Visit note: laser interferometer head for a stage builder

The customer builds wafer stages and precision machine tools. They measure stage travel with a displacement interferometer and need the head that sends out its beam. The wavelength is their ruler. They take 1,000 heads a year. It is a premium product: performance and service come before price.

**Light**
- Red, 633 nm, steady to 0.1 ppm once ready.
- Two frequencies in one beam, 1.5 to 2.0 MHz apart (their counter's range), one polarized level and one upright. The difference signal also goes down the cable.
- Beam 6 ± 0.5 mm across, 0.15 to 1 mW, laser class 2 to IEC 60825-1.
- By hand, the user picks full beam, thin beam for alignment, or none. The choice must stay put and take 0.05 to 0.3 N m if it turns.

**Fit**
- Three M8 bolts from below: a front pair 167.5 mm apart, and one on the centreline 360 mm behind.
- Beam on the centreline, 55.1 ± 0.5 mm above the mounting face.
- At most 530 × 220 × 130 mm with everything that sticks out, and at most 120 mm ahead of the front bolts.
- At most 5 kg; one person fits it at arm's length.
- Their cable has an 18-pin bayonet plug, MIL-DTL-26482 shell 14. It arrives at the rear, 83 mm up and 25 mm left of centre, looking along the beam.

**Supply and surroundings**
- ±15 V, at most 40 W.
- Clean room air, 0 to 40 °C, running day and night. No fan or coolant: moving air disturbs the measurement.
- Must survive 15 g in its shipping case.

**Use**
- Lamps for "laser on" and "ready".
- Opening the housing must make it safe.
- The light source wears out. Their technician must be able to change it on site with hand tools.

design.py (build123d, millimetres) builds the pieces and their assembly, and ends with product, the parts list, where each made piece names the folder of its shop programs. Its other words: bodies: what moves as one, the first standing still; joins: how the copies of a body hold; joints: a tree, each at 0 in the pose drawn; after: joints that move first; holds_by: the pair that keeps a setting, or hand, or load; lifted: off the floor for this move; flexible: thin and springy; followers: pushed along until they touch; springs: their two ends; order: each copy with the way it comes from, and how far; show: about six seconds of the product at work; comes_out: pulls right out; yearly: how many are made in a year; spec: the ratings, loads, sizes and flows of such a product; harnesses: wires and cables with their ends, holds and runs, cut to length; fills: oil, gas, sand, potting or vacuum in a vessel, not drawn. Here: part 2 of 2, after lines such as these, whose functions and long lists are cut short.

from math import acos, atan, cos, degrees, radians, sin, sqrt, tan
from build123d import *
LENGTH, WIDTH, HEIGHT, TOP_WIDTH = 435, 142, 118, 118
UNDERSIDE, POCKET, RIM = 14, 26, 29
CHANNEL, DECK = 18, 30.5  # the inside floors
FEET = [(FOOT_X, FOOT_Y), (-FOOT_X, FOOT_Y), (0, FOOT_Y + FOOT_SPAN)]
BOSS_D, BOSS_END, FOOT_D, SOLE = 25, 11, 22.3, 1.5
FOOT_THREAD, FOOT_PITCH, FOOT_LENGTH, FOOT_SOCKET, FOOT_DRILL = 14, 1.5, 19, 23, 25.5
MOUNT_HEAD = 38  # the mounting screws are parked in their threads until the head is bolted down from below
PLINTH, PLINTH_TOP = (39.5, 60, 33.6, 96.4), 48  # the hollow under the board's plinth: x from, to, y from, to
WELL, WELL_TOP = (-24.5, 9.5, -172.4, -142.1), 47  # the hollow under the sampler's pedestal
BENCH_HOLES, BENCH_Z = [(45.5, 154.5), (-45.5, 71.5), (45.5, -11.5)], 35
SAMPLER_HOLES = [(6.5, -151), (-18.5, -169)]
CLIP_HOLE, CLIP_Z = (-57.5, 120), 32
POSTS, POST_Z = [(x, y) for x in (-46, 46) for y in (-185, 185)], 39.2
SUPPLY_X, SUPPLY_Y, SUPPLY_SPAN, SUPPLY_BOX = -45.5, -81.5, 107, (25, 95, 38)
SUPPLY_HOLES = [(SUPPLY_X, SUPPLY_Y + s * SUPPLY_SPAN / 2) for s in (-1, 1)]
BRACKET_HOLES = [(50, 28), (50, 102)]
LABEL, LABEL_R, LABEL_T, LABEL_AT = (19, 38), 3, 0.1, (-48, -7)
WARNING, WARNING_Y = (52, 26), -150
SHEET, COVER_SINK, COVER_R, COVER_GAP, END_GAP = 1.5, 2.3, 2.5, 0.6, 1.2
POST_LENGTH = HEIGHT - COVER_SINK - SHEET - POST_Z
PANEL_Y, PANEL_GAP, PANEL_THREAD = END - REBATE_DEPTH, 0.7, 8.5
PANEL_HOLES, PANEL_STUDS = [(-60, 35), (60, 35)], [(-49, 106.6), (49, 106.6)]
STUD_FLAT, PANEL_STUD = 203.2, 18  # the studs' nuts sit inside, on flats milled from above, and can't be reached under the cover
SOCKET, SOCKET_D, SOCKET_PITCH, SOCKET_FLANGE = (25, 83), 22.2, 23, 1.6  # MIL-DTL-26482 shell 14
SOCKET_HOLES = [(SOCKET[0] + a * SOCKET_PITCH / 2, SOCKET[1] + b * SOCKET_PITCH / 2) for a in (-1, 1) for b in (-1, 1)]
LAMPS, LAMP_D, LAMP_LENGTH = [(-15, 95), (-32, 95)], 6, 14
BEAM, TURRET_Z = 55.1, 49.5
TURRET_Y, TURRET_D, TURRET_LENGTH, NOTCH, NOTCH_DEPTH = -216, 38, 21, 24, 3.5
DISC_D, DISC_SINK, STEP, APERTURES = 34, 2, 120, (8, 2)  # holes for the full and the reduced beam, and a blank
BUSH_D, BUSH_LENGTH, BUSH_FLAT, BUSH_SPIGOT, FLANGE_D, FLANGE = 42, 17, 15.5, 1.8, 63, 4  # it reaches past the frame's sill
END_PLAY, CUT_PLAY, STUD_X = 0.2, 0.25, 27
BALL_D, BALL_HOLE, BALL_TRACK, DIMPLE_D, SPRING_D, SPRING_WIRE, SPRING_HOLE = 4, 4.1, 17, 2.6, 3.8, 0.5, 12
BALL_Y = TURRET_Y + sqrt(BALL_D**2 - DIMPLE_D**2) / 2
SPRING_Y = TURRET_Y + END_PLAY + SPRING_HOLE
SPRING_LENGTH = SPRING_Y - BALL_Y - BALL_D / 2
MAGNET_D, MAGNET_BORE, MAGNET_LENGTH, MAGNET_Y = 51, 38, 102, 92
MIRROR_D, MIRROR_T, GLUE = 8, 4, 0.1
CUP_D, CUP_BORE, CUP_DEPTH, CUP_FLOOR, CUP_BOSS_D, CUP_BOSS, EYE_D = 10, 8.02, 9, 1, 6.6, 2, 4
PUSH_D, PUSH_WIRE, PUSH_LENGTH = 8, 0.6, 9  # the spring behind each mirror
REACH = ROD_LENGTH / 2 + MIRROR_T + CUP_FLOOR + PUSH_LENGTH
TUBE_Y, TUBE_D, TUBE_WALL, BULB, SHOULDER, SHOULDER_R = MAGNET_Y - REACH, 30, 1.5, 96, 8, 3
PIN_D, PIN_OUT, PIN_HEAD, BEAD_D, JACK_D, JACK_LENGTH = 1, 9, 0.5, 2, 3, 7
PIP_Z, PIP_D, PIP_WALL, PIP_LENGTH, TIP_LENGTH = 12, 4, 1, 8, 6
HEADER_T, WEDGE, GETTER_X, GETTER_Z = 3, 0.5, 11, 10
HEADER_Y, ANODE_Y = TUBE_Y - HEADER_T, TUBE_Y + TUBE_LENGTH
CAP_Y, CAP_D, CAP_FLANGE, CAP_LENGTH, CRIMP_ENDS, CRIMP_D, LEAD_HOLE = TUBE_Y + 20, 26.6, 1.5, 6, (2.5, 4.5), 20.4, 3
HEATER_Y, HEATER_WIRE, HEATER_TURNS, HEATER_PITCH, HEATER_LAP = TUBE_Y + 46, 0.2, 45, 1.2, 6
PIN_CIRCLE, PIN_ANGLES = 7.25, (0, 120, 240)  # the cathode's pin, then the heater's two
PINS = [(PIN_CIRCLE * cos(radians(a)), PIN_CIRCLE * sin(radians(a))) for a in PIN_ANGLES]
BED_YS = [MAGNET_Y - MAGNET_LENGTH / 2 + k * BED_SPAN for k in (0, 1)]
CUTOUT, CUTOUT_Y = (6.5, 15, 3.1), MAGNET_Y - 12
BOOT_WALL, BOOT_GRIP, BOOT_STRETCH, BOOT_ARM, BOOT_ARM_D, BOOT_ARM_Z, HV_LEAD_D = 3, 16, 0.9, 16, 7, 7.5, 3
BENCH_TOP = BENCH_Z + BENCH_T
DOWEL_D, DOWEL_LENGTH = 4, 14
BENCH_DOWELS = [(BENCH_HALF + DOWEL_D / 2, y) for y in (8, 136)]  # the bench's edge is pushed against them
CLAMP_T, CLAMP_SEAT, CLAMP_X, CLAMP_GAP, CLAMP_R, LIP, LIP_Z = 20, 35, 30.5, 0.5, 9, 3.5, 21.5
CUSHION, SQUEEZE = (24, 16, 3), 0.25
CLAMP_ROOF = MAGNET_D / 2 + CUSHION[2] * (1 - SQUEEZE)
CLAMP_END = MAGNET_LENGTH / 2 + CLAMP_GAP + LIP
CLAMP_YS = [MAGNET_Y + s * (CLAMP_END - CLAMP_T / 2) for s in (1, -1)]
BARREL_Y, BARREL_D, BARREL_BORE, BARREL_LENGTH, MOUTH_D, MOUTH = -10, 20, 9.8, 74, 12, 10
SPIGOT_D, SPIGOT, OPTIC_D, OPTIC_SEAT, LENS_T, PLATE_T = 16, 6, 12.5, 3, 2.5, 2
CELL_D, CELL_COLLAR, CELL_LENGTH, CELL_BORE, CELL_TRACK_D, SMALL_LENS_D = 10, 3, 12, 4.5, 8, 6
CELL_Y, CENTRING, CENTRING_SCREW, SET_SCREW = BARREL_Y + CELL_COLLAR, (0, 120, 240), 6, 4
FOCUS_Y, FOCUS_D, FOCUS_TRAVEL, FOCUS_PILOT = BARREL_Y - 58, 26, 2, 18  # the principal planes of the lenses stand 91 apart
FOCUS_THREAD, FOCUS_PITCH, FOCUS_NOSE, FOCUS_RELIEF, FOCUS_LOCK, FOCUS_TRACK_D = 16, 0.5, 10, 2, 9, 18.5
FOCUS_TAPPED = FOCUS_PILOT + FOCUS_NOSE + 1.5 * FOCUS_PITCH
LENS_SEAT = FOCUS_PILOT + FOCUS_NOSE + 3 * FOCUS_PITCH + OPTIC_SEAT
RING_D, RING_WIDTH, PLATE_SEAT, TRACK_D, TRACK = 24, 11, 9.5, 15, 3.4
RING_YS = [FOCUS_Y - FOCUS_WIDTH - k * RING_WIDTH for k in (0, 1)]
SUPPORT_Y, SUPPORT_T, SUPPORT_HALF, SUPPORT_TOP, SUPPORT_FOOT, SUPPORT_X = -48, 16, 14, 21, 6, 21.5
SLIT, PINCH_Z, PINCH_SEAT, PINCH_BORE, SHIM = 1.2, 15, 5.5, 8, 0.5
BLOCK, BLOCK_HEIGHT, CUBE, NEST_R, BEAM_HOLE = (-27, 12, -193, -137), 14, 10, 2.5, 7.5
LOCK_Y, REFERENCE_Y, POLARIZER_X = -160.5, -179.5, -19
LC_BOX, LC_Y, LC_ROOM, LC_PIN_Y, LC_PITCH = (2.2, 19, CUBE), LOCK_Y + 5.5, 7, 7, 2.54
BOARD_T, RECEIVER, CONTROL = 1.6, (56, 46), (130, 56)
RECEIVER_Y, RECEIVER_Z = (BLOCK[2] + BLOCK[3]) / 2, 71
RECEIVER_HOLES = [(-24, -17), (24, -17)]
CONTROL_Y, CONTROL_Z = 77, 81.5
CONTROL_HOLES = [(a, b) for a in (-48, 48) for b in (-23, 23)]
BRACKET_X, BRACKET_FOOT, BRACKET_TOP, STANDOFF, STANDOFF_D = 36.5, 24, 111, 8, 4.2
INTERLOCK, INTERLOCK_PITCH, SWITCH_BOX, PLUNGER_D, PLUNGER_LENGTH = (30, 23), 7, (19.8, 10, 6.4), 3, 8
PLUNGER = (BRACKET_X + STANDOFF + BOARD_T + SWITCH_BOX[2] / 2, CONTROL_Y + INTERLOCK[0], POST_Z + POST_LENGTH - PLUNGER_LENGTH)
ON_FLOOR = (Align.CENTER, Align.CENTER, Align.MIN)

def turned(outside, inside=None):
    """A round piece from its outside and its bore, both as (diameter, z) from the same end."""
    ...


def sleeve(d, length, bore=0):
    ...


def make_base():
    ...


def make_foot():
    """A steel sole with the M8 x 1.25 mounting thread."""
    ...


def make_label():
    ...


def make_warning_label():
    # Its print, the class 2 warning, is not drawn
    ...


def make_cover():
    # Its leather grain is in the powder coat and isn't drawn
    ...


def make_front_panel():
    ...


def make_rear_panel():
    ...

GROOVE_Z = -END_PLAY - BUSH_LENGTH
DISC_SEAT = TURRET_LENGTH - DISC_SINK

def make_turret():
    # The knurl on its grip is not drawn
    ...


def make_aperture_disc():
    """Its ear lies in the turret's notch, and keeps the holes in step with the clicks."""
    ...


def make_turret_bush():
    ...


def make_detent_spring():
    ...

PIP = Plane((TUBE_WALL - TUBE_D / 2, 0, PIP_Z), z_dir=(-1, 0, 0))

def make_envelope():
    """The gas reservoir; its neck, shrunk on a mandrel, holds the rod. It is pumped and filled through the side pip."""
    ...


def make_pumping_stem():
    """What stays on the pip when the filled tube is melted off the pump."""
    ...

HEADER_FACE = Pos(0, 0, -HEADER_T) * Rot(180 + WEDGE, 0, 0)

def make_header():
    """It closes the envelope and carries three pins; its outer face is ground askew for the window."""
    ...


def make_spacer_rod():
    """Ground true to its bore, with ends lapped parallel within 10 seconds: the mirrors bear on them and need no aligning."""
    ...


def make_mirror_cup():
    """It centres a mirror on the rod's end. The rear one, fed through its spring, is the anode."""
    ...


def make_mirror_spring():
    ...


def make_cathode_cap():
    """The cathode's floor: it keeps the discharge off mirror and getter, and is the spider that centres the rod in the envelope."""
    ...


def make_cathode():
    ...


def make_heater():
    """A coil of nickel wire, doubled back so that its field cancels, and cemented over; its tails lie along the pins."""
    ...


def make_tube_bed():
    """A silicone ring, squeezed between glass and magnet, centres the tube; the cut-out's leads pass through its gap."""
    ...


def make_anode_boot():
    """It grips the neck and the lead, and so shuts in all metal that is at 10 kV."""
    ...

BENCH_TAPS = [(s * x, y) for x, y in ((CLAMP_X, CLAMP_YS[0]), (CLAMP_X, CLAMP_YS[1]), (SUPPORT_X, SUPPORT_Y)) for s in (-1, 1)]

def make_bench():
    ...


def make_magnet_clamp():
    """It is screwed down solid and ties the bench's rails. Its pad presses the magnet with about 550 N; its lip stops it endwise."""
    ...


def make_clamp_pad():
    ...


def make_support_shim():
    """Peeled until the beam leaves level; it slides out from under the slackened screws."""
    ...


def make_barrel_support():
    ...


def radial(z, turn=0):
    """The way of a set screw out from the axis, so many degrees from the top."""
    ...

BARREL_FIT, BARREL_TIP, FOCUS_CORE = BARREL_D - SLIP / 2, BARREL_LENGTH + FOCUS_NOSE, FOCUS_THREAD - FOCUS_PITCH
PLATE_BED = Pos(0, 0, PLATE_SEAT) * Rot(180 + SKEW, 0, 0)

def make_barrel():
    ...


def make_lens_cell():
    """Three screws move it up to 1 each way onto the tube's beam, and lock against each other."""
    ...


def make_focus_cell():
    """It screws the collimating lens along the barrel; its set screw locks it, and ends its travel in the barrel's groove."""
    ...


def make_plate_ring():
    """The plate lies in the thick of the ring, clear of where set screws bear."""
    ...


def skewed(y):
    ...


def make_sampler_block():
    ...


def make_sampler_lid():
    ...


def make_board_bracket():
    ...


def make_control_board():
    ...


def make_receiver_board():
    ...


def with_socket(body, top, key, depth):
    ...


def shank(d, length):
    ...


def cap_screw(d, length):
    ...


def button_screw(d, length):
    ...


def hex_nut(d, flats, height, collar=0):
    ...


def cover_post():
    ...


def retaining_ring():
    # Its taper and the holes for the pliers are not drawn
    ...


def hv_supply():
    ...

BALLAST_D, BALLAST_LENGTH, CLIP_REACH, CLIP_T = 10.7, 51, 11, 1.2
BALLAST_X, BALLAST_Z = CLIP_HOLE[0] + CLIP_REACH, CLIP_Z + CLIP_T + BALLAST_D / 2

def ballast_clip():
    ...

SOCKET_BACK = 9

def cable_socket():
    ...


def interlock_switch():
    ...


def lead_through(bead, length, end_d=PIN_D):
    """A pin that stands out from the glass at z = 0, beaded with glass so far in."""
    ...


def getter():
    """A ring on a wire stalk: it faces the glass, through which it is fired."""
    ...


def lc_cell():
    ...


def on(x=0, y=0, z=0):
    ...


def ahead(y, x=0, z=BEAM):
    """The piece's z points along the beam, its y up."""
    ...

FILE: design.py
def astern(y, x=0, z=BEAM):
    return ahead(y, x, z) * Rot(0, 180, 0)


def sideways(x, y, z):
    return on(x, y, z) * Plane.YZ.location


def at(x, y, z):
    return [-x, y, HEIGHT - z]


def way(x, y, z):
    return [-x, y, -z]


if __name__ == "__main__":
    foot, clamp, bed, ring = make_foot(), make_magnet_clamp(), make_tube_bed(), make_plate_ring()
    m3, m4, nut = button_screw(3, 8), button_screw(4, 8), hex_nut(3, 5.5, 2.4, collar=1.6)
    m3_long, m4_short, m4_long, m6, m8 = (cap_screw(*size) for size in ((3, 20), (4, 12), (4, 55), (6, 16), (8, 25)))
    set_screw, centring_screw = (with_socket(turned(shank(3, length)), 0, 1.5, 1.5) for length in (SET_SCREW, CENTRING_SCREW))
    mirror_glass, wave_plate, cube = sleeve(MIRROR_D, MIRROR_T), sleeve(OPTIC_D, PLATE_T), Box(CUBE, CUBE, CUBE)
    cup, push, jack = make_mirror_cup(), make_mirror_spring(), sleeve(JACK_D, JACK_LENGTH, PIN_D)
    tube_ends, cup_floor = (astern(MAGNET_Y - REACH), ahead(MAGNET_Y + REACH)), Pos(0, 0, PUSH_LENGTH + CUP_FLOOR)
    heater_pin = lead_through(HEATER_Y - HEADER_Y - HEATER_LAP - 1, HEATER_Y - HEADER_Y)
    lamp = turned([(LAMP_D, -LAMP_LENGTH), (LAMP_D, 0), (8, 0), (8, 1), (5, 1), (5, 2.5), (3, 4)])
    panel_face, board_x, block_top = PANEL_Y + SHEET, BRACKET_X + STANDOFF, WELL_TOP + BLOCK_HEIGHT
    control, receiver = sideways(board_x, CONTROL_Y, CONTROL_Z), sideways(BLOCK[0] - BOARD_T, RECEIVER_Y, RECEIVER_Z)
    assembly = Compound(children=[
        on() * make_base(),  # Base-1
        *[on(*p) * foot for p in FEET[:2]],  # Front foot
        on(*FEET[2]) * foot,  # Rear foot-1
        *[on(*p, MOUNT_HEAD) * m8 for p in FEET],  # Mounting screw
        on(*LABEL_AT, POCKET - LABEL_T) * make_label(),  # Label-1
        *[on(*p, POCKET) * sleeve(DOWEL_D, DOWEL_LENGTH) for p in BENCH_DOWELS],  # Bench dowel
        on() * make_cover(),  # Cover-1
        on(0, WARNING_Y, HEIGHT - COVER_SINK) * make_warning_label(),  # Warning label-1
        *[on(*p, POST_Z) * cover_post() for p in POSTS],  # Cover post
        *[on(*p, HEIGHT - COVER_SINK) * m4 for p in POSTS],  # Cover screw
        ahead(-PANEL_Y, z=0) * make_front_panel(),  # Front panel-1
        ahead(panel_face, z=0) * make_rear_panel(),  # Rear panel-1
        *[ahead(-panel_face, *p) * m3 for p in PANEL_HOLES],  # Panel screw
        *[astern(panel_face, *p) * m3 for p in PANEL_HOLES],  # Panel screw
        *[astern(-panel_face, *p) * sleeve(3, PANEL_STUD) for p in PANEL_STUDS],  # Panel stud
        *[ahead(panel_face, *p) * sleeve(3, PANEL_STUD) for p in PANEL_STUDS],  # Panel stud
        *[astern(-STUD_FLAT, *p) * nut for p in PANEL_STUDS],  # Panel nut
        *[ahead(STUD_FLAT, *p) * nut for p in PANEL_STUDS],  # Panel nut
        ahead(TURRET_Y, z=TURRET_Z) * make_turret(),  # Turret-1
        ahead(TURRET_Y - DISC_SEAT, z=TURRET_Z) * make_aperture_disc(),  # Aperture disc-1
        astern(TURRET_Y + END_PLAY, z=TURRET_Z) * make_turret_bush(),  # Turret bush-1
        astern(TURRET_Y - GROOVE_Z, z=TURRET_Z) * retaining_ring(),  # Retaining ring-1
        on(0, BALL_Y, TURRET_Z + BALL_TRACK) * Sphere(BALL_D / 2),  # Detent ball-1
        ahead(SPRING_Y, z=TURRET_Z + BALL_TRACK) * make_detent_spring(),  # Detent spring-1
        *[astern(-panel_face, x, TURRET_Z) * sleeve(3, 12) for x in (-STUD_X, STUD_X)],  # Bush stud
        *[astern(FLANGE - PANEL_Y, x, TURRET_Z) * sleeve(7, 0.5, 3.2) for x in (-STUD_X, STUD_X)],  # Bush washer
        *[astern(FLANGE + 0.5 - PANEL_Y, x, TURRET_Z) * nut for x in (-STUD_X, STUD_X)],  # Bush nut
        astern(panel_face, *SOCKET) * cable_socket(),  # Cable socket-1
        *[astern(panel_face + SOCKET_FLANGE, *p) * m3 for p in SOCKET_HOLES],  # Socket screw
        *[ahead(PANEL_Y, *p) * nut for p in SOCKET_HOLES],  # Socket nut
        astern(panel_face, *LAMPS[0]) * lamp,  # Emission lamp-1
        astern(panel_face, *LAMPS[1]) * lamp,  # Ready lamp-1
        *[ahead(PANEL_Y, *p) * hex_nut(LAMP_D, 10, 3.2) for p in LAMPS],  # Lamp nut
        astern(TUBE_Y) * make_envelope(),  # Envelope-1
        astern(TUBE_Y) * PIP.offset(PIP_LENGTH).location * make_pumping_stem(),  # Pumping stem-1
        astern(TUBE_Y) * make_header(),  # Header-1
        astern(TUBE_Y) * HEADER_FACE * sleeve(MIRROR_D, 2),  # Window-1
        astern(MAGNET_Y) * make_spacer_rod(),  # Spacer rod-1
        *[end * push for end in tube_ends],  # Mirror spring
        *[end * cup_floor * cup for end in tube_ends],  # Mirror cup
        tube_ends[0] * cup_floor * mirror_glass,  # Output mirror-1
        tube_ends[1] * cup_floor * mirror_glass,  # Rear mirror-1
        astern(CAP_Y) * make_cathode_cap(),  # Cathode cap-1
        astern(CAP_Y + CAP_FLANGE) * make_cathode(),  # Cathode-1
        astern(HEADER_Y) * Pos(*PINS[0]) * lead_through(HEADER_T + 0.5, CAP_Y + CAP_LENGTH - HEADER_Y),  # Cathode pin-1
        *[astern(HEADER_Y) * Pos(*p) * heater_pin for p in PINS[1:]],  # Heater pin
        ahead(ANODE_Y) * lead_through(TUBE_WALL, TUBE_WALL + PIN_HEAD, PUSH_D + 1),  # Anode pin-1
        astern(TUBE_Y + GETTER_Z) * Plane.YZ.offset(GETTER_X).location * getter(),  # Getter-1
        astern(HEATER_Y) * make_heater(),  # Heater-1
        on(0, CUTOUT_Y, BEAM + TUBE_D / 2) * Box(*CUTOUT, align=ON_FLOOR),  # Thermal cut-out-1
        ahead(ANODE_Y + PIN_OUT) * jack,  # Anode jack-1
        astern(HEADER_Y - PIN_OUT) * Pos(*PINS[0]) * jack,  # Cathode jack-1
        astern(ANODE_Y) * make_anode_boot(),  # Anode boot-1
        ahead(MAGNET_Y + MAGNET_LENGTH / 2) * sleeve(MAGNET_D, MAGNET_LENGTH, MAGNET_BORE),  # Magnet-1
        *[astern(y) * bed for y in BED_YS],  # Tube bed
        on(z=BENCH_Z) * make_bench(),  # Bench-1
        *[on(*p, BENCH_TOP) * sleeve(12, 1.6, 6.4) for p in BENCH_HOLES],  # Bench washer
        *[on(*p, BENCH_TOP + 1.6) * m6 for p in BENCH_HOLES],  # Bench screw
        ahead(MAGNET_Y + CLAMP_END) * clamp,  # Magnet clamp-1
        astern(MAGNET_Y - CLAMP_END) * clamp,  # Magnet clamp-2
        *[on(0, MAGNET_Y + s * (MAGNET_LENGTH - CUSHION[1]) / 2, BEAM + CLAMP_ROOF - CUSHION[2]) * make_clamp_pad() for s in (1, -1)],  # Clamp pad
        *[on(*p, BEAM + CLAMP_SEAT) * m4_long for p in BENCH_TAPS[:4]],  # Clamp screw
        on(0, SUPPORT_Y, BENCH_TOP) * make_support_shim(),  # Support shim-1
        ahead(SUPPORT_Y) * make_barrel_support(),  # Barrel support-1
        *[on(*p, BENCH_TOP + SHIM + SUPPORT_FOOT) * m4_short for p in BENCH_TAPS[4:]],  # Support screw
        sideways(PINCH_SEAT, SUPPORT_Y, BEAM + PINCH_Z) * m4_short,  # Pinch screw-1
        ahead(BARREL_Y) * make_barrel(),  # Barrel-1
        ahead(CELL_Y) * make_lens_cell(),  # Lens cell-1
        astern(CELL_Y - OPTIC_SEAT) * sleeve(SMALL_LENS_D, 2),  # Diverging lens-1
        *[ahead(BARREL_Y) * radial(SPIGOT / 2, turn) * Pos(0, 0, CELL_TRACK_D / 2 + CENTRING_SCREW) * centring_screw for turn in CENTRING],  # Centring screw
        ahead(FOCUS_Y) * make_focus_cell(),  # Focus cell-1
        astern(FOCUS_Y - LENS_SEAT) * sleeve(OPTIC_D, LENS_T),  # Collimating lens-1
        *[ahead(y) * ring for y in RING_YS],  # Plate ring
        ahead(RING_YS[0]) * PLATE_BED * wave_plate,  # Quarter wave plate-1
        ahead(RING_YS[1]) * PLATE_BED * wave_plate,  # Half wave plate-1
        on(0, FOCUS_Y - FOCUS_LOCK, BEAM + FOCUS_TRACK_D / 2 + SET_SCREW) * set_screw,  # Set screw-1
        *[on(0, y - SPIGOT / 2, BEAM + TRACK_D / 2 + SET_SCREW) * set_screw for y in RING_YS],  # Set screw
        on(z=WELL_TOP) * make_sampler_block(),  # Sampler block-1
        on(z=block_top) * make_sampler_lid(),  # Sampler lid-1
        *[on(*p, block_top + SHEET) * m3_long for p in SAMPLER_HOLES],  # Sampler screw
        *[on(z=BEAM) * skewed(y) * cube for y in (LOCK_Y, REFERENCE_Y)],  # Pickoff cube
        on(POLARIZER_X, LC_Y, BEAM) * lc_cell(),  # Liquid crystal cell-1
        on(z=BEAM) * skewed(REFERENCE_Y) * Pos(POLARIZER_X, 0) * Box(2, CUBE, CUBE),  # Polarizer-1
        receiver * make_receiver_board(),  # Receiver board-1
        *[receiver * Pos(*p) * Rot(180, 0, 0) * m3 for p in RECEIVER_HOLES],  # Receiver screw
        on() * make_board_bracket(),  # Board bracket-1
        *[on(*p, PLINTH_TOP + SHEET) * m4 for p in BRACKET_HOLES],  # Bracket screw
        *[control * Pos(*p, -STANDOFF) * sleeve(STANDOFF_D, STANDOFF, 3) for p in CONTROL_HOLES],  # Standoff
        control * make_control_board(),  # Control board-1
        *[control * Pos(*p, BOARD_T) * m3 for p in CONTROL_HOLES],  # Board screw
        control * Pos(*INTERLOCK, BOARD_T) * interlock_switch(),  # Interlock switch-1
        on(*PLUNGER) * sleeve(PLUNGER_D, PLUNGER_LENGTH),  # Interlock plunger-1
        on(SUPPLY_X, SUPPLY_Y, POST_Z) * hv_supply(),  # HV supply-1
        *[on(*p, POST_Z + 2) * m4 for p in SUPPLY_HOLES],  # Supply screw
        ahead(CLIP_HOLE[1] + BALLAST_LENGTH / 2, BALLAST_X, BALLAST_Z) * sleeve(BALLAST_D, BALLAST_LENGTH),  # Ballast-1
        on(*CLIP_HOLE, CLIP_Z) * ballast_clip(),  # Ballast clip-1
        on(*CLIP_HOLE, CLIP_Z + 2 * CLIP_T) * m3,  # Clip screw-1
    ])

UP, DOWN, FRONT, BACK, BOARD_SIDE, HV_SIDE = (way(*v) for v in ((0, 0, 1), (0, 0, -1), (0, -1, 0), (0, 1, 0), (1, 0, 0), (-1, 0, 0)))
BAR, PLATE, GLASS, BLACK, PAINT = "aluminium 6061-T6", "aluminium 5052-H32", "borosilicate glass 3.3", "black anodised", "#cbc9b7 paint"


def made(folder, material, finish, **more):
    return {"folder": folder, "material": material, "finish": finish, **more}


def optic(name, grams):
    return {"bought": name, "material": "glass", "finish": "clear", "grams": grams}


def foot_thread(male, x=0, y=0):
    return {"male": male, "d": FOOT_THREAD, "pitch": FOOT_PITCH, "from": [x, y, SOLE + 3 * male], "to": [x, y, FOOT_LENGTH if male else FOOT_SOCKET]}


def focus_thread(male, start, end):
    return {"male": male, "d": FOCUS_THREAD, "pitch": FOCUS_PITCH, "from": [0, 0, start + FOCUS_RELIEF * male], "to": [0, 0, end]}


def copies(name, count, first=1):
    return [f"{name}-{first + k}" for k in range(count)]


def put(what, side=None, travel=30):
    return {"put": [what] if isinstance(what, str) else what, **({"from": side, "travel": travel} if side else {})}


def group(name, *steps):
    return {"group": name, "steps": list(steps)}


def plug(ref, board="Control board-1"):
    return {"board": board, "ref": ref}


def wire_end(copy, by, place, out, **more):
    return {"on": copy, "by": by, "at": at(*place), "out": out, **more}


def harness(name, ends, runs, wires, **holds):
    return {"name": name, "after": "Cover post-1", "ends": ends, "holds": holds, "runs": runs, "cables" if isinstance(wires[0], dict) else "wires": wires}


def hv_cable(net, start, end):
    return {"kind": "1x0.34 silicone cable, 15 kV", "d": HV_LEAD_D, "from": start, "to": end, "cores": [[net, "1", "1", "red", 0.004]]}


def supply_lead(dx, dz):
    return wire_end("HV supply-1", "lead", (SUPPLY_X + dx, SUPPLY_Y + SUPPLY_BOX[1] / 2, POST_Z + dz), BACK, row=UP, pitch=2.5)


FOOT_COPIES, HEADER_PINS = copies("Front foot", 2) + ["Rear foot-1"], ["Cathode pin-1"] + copies("Heater pin", 2)
CELLS = {"Lens cell-1": "Diverging lens-1", "Focus cell-1": "Collimating lens-1", "Plate ring-1": "Quarter wave plate-1", "Plate ring-2": "Half wave plate-1"}
SOCKET_PINS = {str(k + 1): at(SOCKET[0] + x, PANEL_Y + SHEET - SOCKET_BACK, SOCKET[1] + z)
               for k, (x, z) in enumerate([(0, -6.4), (1.65, -2.9), (3.3, 0), (1.65, 2.9), (0, 6.4)])}
HARNESSES = [
    harness("Inlet", {"ctl": plug("J1"), "socket": wire_end("Cable socket-1", "solder", (SOCKET[0], PANEL_Y + SHEET - SOCKET_BACK, SOCKET[1]), FRONT, pins=SOCKET_PINS)},
            [["ctl", 80, "socket"]],
            [[net, f"socket.{k}", f"ctl.{k}", wire, amps] for k, (net, wire, amps) in enumerate([
                ("+15V_IN", "AWG22 red", 2), ("GND", "AWG22 black", 2), ("-15V_IN", "AWG26 violet", 0.02),
                ("REF_P", "AWG26 white", 0.03), ("REF_N", "AWG26 blue", 0.03)], 1)]),
    harness("Lamps", {"ctl": plug("J2"), **{name: wire_end(f"{name.title()} lamp-1", "lead", (x, PANEL_Y + SHEET - LAMP_LENGTH, z), FRONT, row=UP, pitch=2)
                                            for name, (x, z) in zip(("emission", "ready"), LAMPS)}},
            [["ctl", 55, "fork"], ["fork", 45, "emission"], ["fork", 60, "ready"]],
            [["READY_PLUS", "ctl.1", "ready.1", "AWG26 green", 0.01], ["READY_MINUS", "ctl.2", "ready.2", "AWG26 black", 0.01],
             ["EMISSION", "ctl.3", "emission.1", "AWG26 orange", 0.01], ["GND", "ctl.4", "emission.2", "AWG26 black", 0.01]],
            fork={"at": at(10, 172, 99), "along": HV_SIDE}),
    # The cut-out is in series with the heater; the leads reach the tube at its earthed end
    harness("Heater", {"ctl": plug("J3"),
                       "cutout": wire_end("Thermal cut-out-1", "lead", (0, CUTOUT_Y - CUTOUT[1] / 2, BEAM + (TUBE_D + CUTOUT[2]) / 2), FRONT, row=BOARD_SIDE, pitch=2),
                       **{f"pin{k}": wire_end(f"Heater pin-{k}", "solder", (PIN_D / 2 - x, HEADER_Y - PIN_OUT + 2, BEAM + z), BOARD_SIDE)
                          for k, (x, z) in enumerate(PINS[1:], 1)}},
            [["ctl", 75, at(34, 165, 82), "rear", 95, "front", 37, "fork"], ["fork", 35, "pin1"], ["fork", 50, "pin2"], ["fork", 37, "glass", 45, "cutout"]],
            [["HEATER", "ctl.1", "pin2.1", "AWG24 PTFE brown", 1.4], ["+15V", "ctl.2", "cutout.1", "AWG24 PTFE red", 1.4],
             ["HEATER_PLUS", "cutout.2", "pin1.1", "AWG24 PTFE red", 1.4]],
            **{name: {"by": "tape", "on": f"Magnet clamp-{k + 1}", "at": at(18, CLAMP_YS[k], BEAM + CLAMP_SEAT + 1.2), "along": FRONT}
               for k, name in enumerate(("rear", "front"))},
            fork={"at": at(20, 12, 88), "along": FRONT},
            glass={"by": "glue", "on": "Envelope-1", "at": at(0, CAP_Y - 2, BEAM + TUBE_D / 2 + 1.2), "along": BACK}),
    harness("Receiver", {"ctl": plug("J4"), "rx": plug("J1", "Receiver board-1")}, [["ctl", 95, "tape", 94, "rx"]],
            [[net, f"ctl.{k}", f"rx.{k}", f"AWG26 {colour}", 0.02] for k, (net, colour) in enumerate([
                ("+5V", "red"), ("LOCK", "yellow"), ("LC_A", "green"), ("LC_B", "blue"), ("-15V", "violet"), ("GND", "black"), ("BEAT", "white")], 1)],
            tape={"by": "tape", "on": "Barrel support-1", "at": at(-6, SUPPORT_Y, BEAM + SUPPORT_TOP + 1.8), "along": FRONT}),
    harness("Laser supply", {"ctl": plug("J5"), "hv": supply_lead(0, 31)}, [["ctl", 125, at(5, -14, 96), "hv"]],
            [["LASER", "ctl.1", "hv.1", "AWG22 red", 0.6], ["GND", "ctl.3", "hv.2", "AWG22 black", 0.6]]),
    # The supply comes with the ballast potted on this lead, and both go in together
    harness("High voltage", {"hv": supply_lead(-6, 18), "ballast": wire_end("Ballast-1", "mould", (BALLAST_X, CLIP_HOLE[1] - BALLAST_LENGTH / 2, BALLAST_Z), FRONT)},
            [["hv", 65, "tape", 90, at(-47, 68, 54), "ballast"]], [hv_cable("HV", "hv", "ballast")],
            tape={"by": "tape", "on": "Base-1", "at": at(-50, 20, DECK + 1.6), "along": BACK}),
    harness("Anode", {"ballast": wire_end("Ballast-1", "lead", (BALLAST_X, CLIP_HOLE[1] + BALLAST_LENGTH / 2, BALLAST_Z), BACK),
                      "jack": wire_end("Anode jack-1", "solder", (-JACK_D / 2, ANODE_Y + BOOT_ARM_Z, BEAM), HV_SIDE)},
            [["ballast", 70, "jack"]], [hv_cable("ANODE", "ballast", "jack")]),
    harness("Cathode", {"hv": supply_lead(6, 18), "jack": wire_end("Cathode jack-1", "solder", (-PIN_CIRCLE - JACK_D / 2, HEADER_Y - BOOT_ARM_Z, BEAM), HV_SIDE)},
            [["hv", 55, "jack"]], [["CATHODE", "hv.1", "jack.1", "AWG22 silicone black", 0.004]]),
]

product = {
    "name": "Laser interferometer head",
    "yearly": 1000,
    "pieces": {
        "Base": made("base", "aluminium A356", PAINT, threads=[foot_thread(False, *p) for p in FEET]),
        "Front foot": made("foot", "free-cutting steel 11SMnPb30", "#646464 chromate", threads=[foot_thread(True)]),
        "Rear foot": made("foot", "free-cutting steel 11SMnPb30", "zinc steel", threads=[foot_thread(True)]),
        "Label": made("label", "PET", "white plastic"),
        "Warning label": made("warning_label", "PET", "yellow plastic"),
        "Cover": made("cover", PLATE, "#77776c paint"),
        "Front panel": made("front_panel", PLATE, PAINT),
        "Rear panel": made("rear_panel", PLATE, PAINT),
        "Turret": made("turret", BAR, BLACK),
        "Aperture disc": made("aperture_disc", PLATE, "aluminium"),
        "Turret bush": made("turret_bush", "acetal (POM)", "black plastic"),
        "Detent spring": made("detent_spring", "stainless steel 304", "stainless steel"),
        "Envelope": made("envelope", GLASS, "clear"),
        "Pumping stem": made("pumping_stem", GLASS, "clear"),
        "Header": made("header", GLASS, "clear"),
        "Spacer rod": made("spacer_rod", GLASS, "clear"),
        "Mirror cup": made("mirror_cup", "stainless steel 304", "stainless steel"),
        "Mirror spring": made("mirror_spring", "nickel alloy X-750", "stainless steel"),
        "Anode boot": made("anode_boot", "silicone", "red rubber"),  # drawn unstretched
        "Cathode cap": made("cathode_cap", BAR, "aluminium"),
        "Cathode": made("cathode", BAR, "aluminium"),
        "Heater": made("heater", "nickel alloy 200", "steel"),
        "Tube bed": made("tube_bed", "silicone", "grey rubber"),  # drawn unsqueezed
        "Bench": made("bench", BAR, "aluminium"),
        "Magnet clamp": made("magnet_clamp", BAR, "aluminium"),
        "Clamp pad": made("clamp_pad", "rubber EPDM", "black rubber"),  # 70 Shore A; drawn unsqueezed
        "Support shim": made("support_shim", PLATE, "aluminium"),
        "Barrel support": made("barrel_support", BAR, "aluminium"),
        "Barrel": made("barrel", BAR, BLACK, threads=[focus_thread(True, BARREL_LENGTH, BARREL_TIP)]),
        "Focus cell": made("focus_cell", BAR, BLACK, threads=[focus_thread(False, FOCUS_PILOT, FOCUS_TAPPED)]),
        "Lens cell": made("lens_cell", BAR, BLACK),
        "Plate ring": made("plate_ring", BAR, BLACK),
        "Sampler block": made("sampler_block", BAR, BLACK),
        "Sampler lid": made("sampler_lid", PLATE, BLACK),
        "Board bracket": made("board_bracket", PLATE, "aluminium"),
        "Control board": made("control_board", "FR4", "green plastic"),
        "Receiver board": made("receiver_board", "FR4", "green plastic"),
        "Rear mirror": optic("laser mirror 8 x 4, 99.9% at 633 nm", 0.5),
        "Output mirror": optic("concave laser mirror 8 x 4, R 450, 99% at 633 nm", 0.5),
        "Window": optic("borosilicate 3.3 window 8 x 2, anti-reflection coated", 0.2),
        "Diverging lens": optic("plano-concave lens 6 x 2, f -9, anti-reflection coated", 0.1),
        "Collimating lens": optic("plano-convex lens 12.5 x 2.5, f 100, anti-reflection coated", 0.7),
        "Quarter wave plate": optic("quarter-wave plate 12.5 x 2, 633 nm, anti-reflection coated", 0.6),
        "Half wave plate": optic("half-wave plate 12.5 x 2, 633 nm, anti-reflection coated", 0.6),
        "Pickoff cube": optic("non-polarizing beamsplitter cube 10, 92:8, anti-reflection coated", 2.5),
        "Liquid crystal cell": optic("twisted nematic cell 19 x 10 x 2.2, 5 V, with exit polarizer and two pins", 1),
        "Polarizer": optic("glass polarizer 10 x 10 x 2, axis at 45 degrees", 0.5),
        "Getter": {"bought": "ring getter 8 x 5 x 1 on a nickel stalk", "material": "nickel alloy 200", "finish": "steel", "grams": 0.2},
        # The pins are nickel with a tungsten seal; their glass beads are drawn as part of them
        **{f"{name} pin": {"bought": f"glass-beaded tungsten lead-through {size}", "material": "nickel alloy 200", "finish": "steel"}
           for name, size in (("Anode", "1 x 11, with disc"), ("Cathode", "1 x 38"), ("Heater", "1 x 58"))},
        **{f"{name} jack": {"bought": "pin receptacle with spring clip, for a 1 mm pin", "material": "brass", "finish": "brass", "grams": 0.3} for name in ("Anode", "Cathode")},
        "Thermal cut-out": {"bought": "bimetal thermal cut-out 15 x 6.5 x 3.1, opens at 90 C, 2 A, with leads", "finish": "white plastic", "grams": 1},
        "Magnet": {"bought": "alnico 5 ring magnet 51 x 38 x 102, ground, magnetised axially to 200 gauss at its centre", "material": "steel", "finish": "steel", "grams": 675},
        "HV supply": {"bought": "potted helium-neon laser supply module, 15 V 9 W in, 3.5 mA out, 10 kV start, common return", "finish": "black plastic", "grams": 170},
        "Ballast": {"bought": "potted ballast resistor 82k 3.5 W, 10.7 x 51", "finish": "black plastic", "grams": 9},
        "Ballast clip": {"bought": "nylon P-clip 10.4", "material": "PA6", "finish": "white plastic", "grams": 1},  # drawn shut, at the size that the ballast spreads it to
        "Cable socket": {"bought": "bayonet flange receptacle, shell 14, 18 pins, 7.5 A", "material": "aluminium", "finish": "steel", "grams": 18},
        **{f"{name} lamp": {"bought": f"panel LED M6 x 0.5, {colour}, 10 mA, with leads", "finish": f"{colour} plastic", "grams": 1,
                            "threads": [{"male": True, "d": LAMP_D, "pitch": 0.5, "from": [0, 0, 0], "to": [0, 0, -LAMP_LENGTH]}]}
           for name, colour in (("Emission", "orange"), ("Ready", "green"))},
        "Lamp nut": {"bought": "ISO4035 M6x0.5"},
        **{f"Interlock {part}": {"bought": "plunger switch 3 A, makes after 1 of its 3 mm travel", "finish": "black plastic"} for part in ("switch", "plunger")},
        "Cover post": {"bought": "hexagon spacer M4 x 75, male-female", "material": "free-cutting steel 11SMnPb30", "finish": "zinc steel", "grams": 32, "threads": [
            {"male": True, "d": 4, "pitch": 0.7, "from": [0, 0, 0], "to": [0, 0, -6]},
            {"male": False, "d": 4, "pitch": 0.7, "from": [0, 0, POST_LENGTH], "to": [0, 0, POST_LENGTH - 10]}]},
        "Retaining ring": {"bought": "DIN 471 circlip 25 x 1.2", "material": "spring steel", "finish": "blackened steel", "grams": 2, "flexible": True},
        "Detent ball": {"bought": "BALL 4"},
        "Bush stud": {"bought": "STUD M3x12"},
        "Panel stud": {"bought": "STUD M3x18"},
        "Standoff": {"bought": "STANDOFF M3x8"},
        "Mounting screw": {"bought": "ISO4762 M8x25", "finish": "stainless steel"},
        "Bench screw": {"bought": "ISO4762 M6x16", "finish": "blackened steel"},
        "Bench washer": {"bought": "ISO7089 M6"},
        "Bench dowel": {"bought": "dowel pin 4 x 14, stainless", "material": "stainless steel 304", "finish": "stainless steel", "grams": 1.4},
        "Clamp screw": {"bought": "ISO4762 M4x55", "finish": "stainless steel"},  # not magnetic
        "Sampler screw": {"bought": "ISO4762 M3x20"},
        "Set screw": {"bought": "ISO4026 M3x4"},
        "Centring screw": {"bought": "ISO4026 M3x6"},
        "Bush washer": {"bought": "ISO7089 M3"},
        **{f"{name} screw": {"bought": "ISO4762 M4x12"} for name in ("Support", "Pinch")},
        **{f"{name} screw": {"bought": "ISO7380 M4x8"} for name in ("Cover", "Bracket", "Supply")},
        **{f"{name} screw": {"bought": "ISO7380 M3x8"} for name in ("Panel", "Socket", "Receiver", "Board", "Clip")},
        **{f"{name} nut": {"bought": "ISO10511 M3"} for name in ("Bush", "Socket", "Panel")},
    },
    "bodies": {"frame": ["Base-1"], "turret": ["Turret-1", "Aperture disc-1", "Retaining ring-1"], "ball": ["Detent ball-1"],
               "cell": ["Focus cell-1", "Collimating lens-1", "Set screw-1"], "first ring": ["Plate ring-1", "Quarter wave plate-1", "Set screw-2"],
               "second ring": ["Plate ring-2", "Half wave plate-1", "Set screw-3"],
               "cover": ["Cover-1", "Warning label-1"], "plunger": ["Interlock plunger-1"], **{f"screw {k}": [f"Cover screw-{k}"] for k in range(1, 5)}},
    "joins": [
        ["Header-1", "Envelope-1", "weld"], ["Pumping stem-1", "Envelope-1", "weld"],  # sealed in the flame
        *[[pin, "Header-1", "glue"] for pin in HEADER_PINS], ["Anode pin-1", "Envelope-1", "glue"],
        ["Window-1", "Header-1", "glue"], ["Spacer rod-1", "Envelope-1", "glue"], ["Heater-1", "Spacer rod-1", "glue"],
        ["Cathode-1", "Cathode cap-1", "crimp"], ["Cathode cap-1", "Cathode pin-1", "crimp"],  # the dents are not drawn
        ["Getter-1", "Cathode pin-1", "weld"], *[["Heater-1", pin, "weld"] for pin in HEADER_PINS[1:]],  # spot welds
        ["Anode jack-1", "Anode pin-1", "clamp"], ["Cathode jack-1", "Cathode pin-1", "clamp"], ["Anode boot-1", "Envelope-1", "press"],
        # Silicone adhesive
        *[[bed, other, "glue"] for bed in copies("Tube bed", 2) for other in ("Envelope-1", "Magnet-1")], ["Thermal cut-out-1", "Envelope-1", "glue"],
        *[[f"Clamp pad-{k}", f"Magnet clamp-{k}", "glue"] for k in (1, 2)],  # they squeeze the magnet into its vee
        ["Barrel support-1", "Barrel-1", "clamp"], ["Ballast clip-1", "Ballast-1", "clamp"],
        *[[glass, cell, "glue"] for cell, glass in CELLS.items()],
        *[[glass, "Sampler block-1", "glue"] for glass in copies("Pickoff cube", 2) + ["Liquid crystal cell-1", "Polarizer-1"]],
        ["Aperture disc-1", "Turret-1", "glue"], ["Label-1", "Base-1", "glue"], ["Warning label-1", "Cover-1", "glue"],
        *[[foot, "Base-1", "glue"] for foot in FOOT_COPIES],
        *[[dowel, "Base-1", "press"] for dowel in copies("Bench dowel", 2)],
        # Studs and standoffs are self-clinching; their flush heads are not drawn
        *[[stud, "Front panel-1", "press"] for stud in copies("Bush stud", 2) + copies("Panel stud", 2)],
        *[[stud, "Rear panel-1", "press"] for stud in copies("Panel stud", 2, 3)],
        *[[standoff, "Board bracket-1", "press"] for standoff in copies("Standoff", 4)],
        ["Interlock switch-1", "Control board-1", "solder"], ["Liquid crystal cell-1", "Receiver board-1", "solder"],
    ],
    "joints": [
        {"name": "shutter", "type": "hinge", "on": "frame", "moves": "turret", "at": at(0, TURRET_Y, TURRET_Z), "axis": BACK,
         "holds_by": ["Detent ball-1", "Turret-1"]},
        {"name": "detent", "type": "slide", "on": "frame", "moves": "ball", "at": at(0, BALL_Y, TURRET_Z + BALL_TRACK), "axis": BACK, "range": [0, 0.6]},
        # Focus and then polarization are set at the works, and locked by set screws
        {"name": "focus", "type": "screw", "on": "frame", "moves": "cell", "at": at(0, FOCUS_Y, BEAM), "axis": BACK, "pitch": FOCUS_PITCH,
         "range": [s * 360 * FOCUS_TRAVEL / FOCUS_PITCH for s in (-1, 1)], "holds_by": ["Set screw-1", "Barrel-1"]},
        {"name": "quarter wave", "type": "hinge", "on": "cell", "moves": "first ring", "at": at(0, RING_YS[0], BEAM), "axis": BACK,
         "holds_by": ["Set screw-2", "Focus cell-1"]},
        {"name": "half wave", "type": "hinge", "on": "first ring", "moves": "second ring", "at": at(0, RING_YS[1], BEAM), "axis": BACK,
         "holds_by": ["Set screw-3", "Plate ring-1"]},
        # Taking the cover off lets the interlock's plunger rise, which cuts the high voltage
        *[{"name": f"screw {k}", "type": "screw", "on": "frame", "moves": f"screw {k}", "at": at(*p, HEIGHT), "axis": UP, "pitch": 0.7,
           "range": [0, 3600], "comes_out": True, "lifted": True} for k, p in enumerate(POSTS, 1)],
        {"name": "cover", "type": "slide", "on": "frame", "moves": "cover", "at": at(0, 0, HEIGHT), "axis": UP, "range": [0, 90],
         "after": {f"screw {k}": 3600 for k in range(1, 5)}, "comes_out": True, "lifted": True, "holds_by": ["Cover screw-1", "Cover-1"]},
        {"name": "interlock", "type": "slide", "on": "frame", "moves": "plunger", "at": at(*PLUNGER), "axis": UP, "range": [-1, 2]},
    ],
    "followers": [{"joint": "detent", "between": ["Detent ball-1", "Turret-1"], "toward": -1},
                  {"joint": "interlock", "between": ["Interlock plunger-1", "Cover-1"], "toward": 1}],
    "springs": [{"copy": "Detent spring-1", "from": ["frame", at(0, SPRING_Y, TURRET_Z + BALL_TRACK)],
                 "to": ["ball", at(0, SPRING_Y - SPRING_LENGTH, TURRET_Z + BALL_TRACK)]}],
    "harnesses": HARNESSES,
    "order": [
        group("rod", put("Spacer rod-1"), put("Heater-1", FRONT, 90)),
        group("bulb", put("Envelope-1"), put("Anode pin-1", FRONT, 170)),
        group("tube", put("Header-1"), put(HEADER_PINS, BACK), put("Getter-1", HV_SIDE), put("Mirror spring-1", BACK, 60),
              put("Mirror cup-1", BACK, 60), put("Output mirror-1", BACK, 60), put("Cathode cap-1", BACK), put("@rod", BACK, 40),
              put("Cathode-1", BACK, 130), put("Rear mirror-1", BACK), put("Mirror cup-2", BACK), put("Mirror spring-2", BACK),
              put("@bulb", BACK, 170), put("Window-1", FRONT), put("Pumping stem-1", BOARD_SIDE),
              put(copies("Tube bed", 2), BACK, 140), put("Thermal cut-out-1", UP), put("Magnet-1", BACK, 150)),
        *[group(cell, put(cell), put(glass, BACK, 40)) for cell, glass in CELLS.items()],
        group("expander", put("Barrel support-1"), put("Barrel-1", FRONT, 70), put("Pinch screw-1", BOARD_SIDE), put("@Lens cell-1", BACK),
              *[put(f"Centring screw-{k}", way(-sin(radians(turn)), 0, cos(radians(turn))), 10) for k, turn in enumerate(CENTRING, 1)],
              put("@Focus cell-1", FRONT), put("@Plate ring-1", FRONT), put("@Plate ring-2", FRONT), put(copies("Set screw", 3), UP)),

        *[group(f"clamp {k}", put(f"Magnet clamp-{k}"), put(f"Clamp pad-{k}", DOWN, 50)) for k in (1, 2)],
        group("laser", put("Bench-1"), put("@tube", UP), put("@clamp 1", UP, 50), put("@clamp 2", UP, 50), put(copies("Clamp screw", 4), UP, 60),
              put("Support shim-1", UP, 60), put("@expander", UP, 50), put(copies("Support screw", 2), UP, 50)),
        group("sampler", put("Sampler block-1"), put(copies("Pickoff cube", 2) + ["Liquid crystal cell-1", "Polarizer-1"], UP),
              put("Receiver board-1", HV_SIDE), put(copies("Receiver screw", 2), HV_SIDE)),
        group("bracket", put("Board bracket-1"), put(copies("Standoff", 4), HV_SIDE)),
        group("control", put("Control board-1"), put(["Interlock switch-1", "Interlock plunger-1"], BOARD_SIDE)),
        group("front", put("Front panel-1"), put(copies("Bush stud", 2) + copies("Panel stud", 2), FRONT), put("Turret bush-1", BACK),
              put(copies("Bush washer", 2), BACK), put(copies("Bush nut", 2), BACK),
              put("Detent spring-1", FRONT), put("Detent ball-1", FRONT), put("Turret-1", FRONT), put("Retaining ring-1", BACK),
              put("Aperture disc-1", FRONT)),
        group("rear", put("Rear panel-1"), put(copies("Panel stud", 2, 3), BACK), put(["Cable socket-1", "Emission lamp-1", "Ready lamp-1"], BACK),
              put(copies("Socket screw", 4), BACK), put(copies("Socket nut", 4) + copies("Lamp nut", 2), FRONT)),
        put("Base-1"), put(FOOT_COPIES + ["Label-1"], DOWN), put(copies("Bench dowel", 2), UP),
        put("@sampler", UP, 100), {"put": ["Sampler lid-1"], "path": [way(45, 0, 0), way(0, 0, 100)]}, put(copies("Sampler screw", 2), UP, 100),
        put("@laser", UP, 100), put(copies("Bench washer", 3), UP, 100), put(copies("Bench screw", 3), UP, 100),
        put("HV supply-1", UP, 100), put(copies("Supply screw", 2), UP, 100),
        group("ballast", put("Ballast-1"), put("Ballast clip-1", BACK, 40)), put("@ballast", UP, 100), put("Clip screw-1", UP, 100),
        # The jacks are soldered to their leads on the bench; they pull off when the tube is changed
        put("Cathode jack-1", FRONT, 7), put("Anode jack-1", BACK, 10), put("Anode boot-1", BACK),
        put("@bracket", UP, 100), put(copies("Bracket screw", 2), UP, 100), put("@control", BOARD_SIDE), put(copies("Board screw", 4), BOARD_SIDE),
        put("@front", FRONT), put(copies("Panel screw", 2), FRONT), put(copies("Panel nut", 2), BACK),
        put("@rear", BACK, 50), put(copies("Panel screw", 2, 3), BACK), put(copies("Panel nut", 2, 3), FRONT),
        put(copies("Cover post", 4), UP, 100), put("Cover-1", UP, 100), put("Warning label-1", UP), put(copies("Cover screw", 4), UP), put(copies("Mounting screw", 3), UP, 120),
    ],
    "show": [{"light": True, "seconds": 1}, {"move": {"shutter": STEP}, "seconds": 1.6},
             {"move": {"shutter": 2 * STEP}, "seconds": 1.6}, {"move": {"shutter": 3 * STEP}, "seconds": 1.6}],
    "fills": [{"in": "Envelope-1", "of": "gas", "litres": 0.04}],  # helium and neon, 10 to 1
    "spec": {"size": [479, 192, 118], "volts": 15, "watts": 35, "range_c": [0, 40], "hot": {"Heater-1": 110},
             "vacuum": ["Envelope-1"], "mbar": 4, "wetted": ["Envelope-1", "Header-1", "Spacer rod-1", "Cathode cap-1", "Cathode-1", *copies("Mirror cup", 2)], "meets": ["He", "Ne"],
             "mates": [*[[foot, "M8", at(*p, 0), DOWN] for foot, p in zip(FOOT_COPIES, FEET)],
                       ["Cable socket-1", "bayonet shell 14"]]},
}
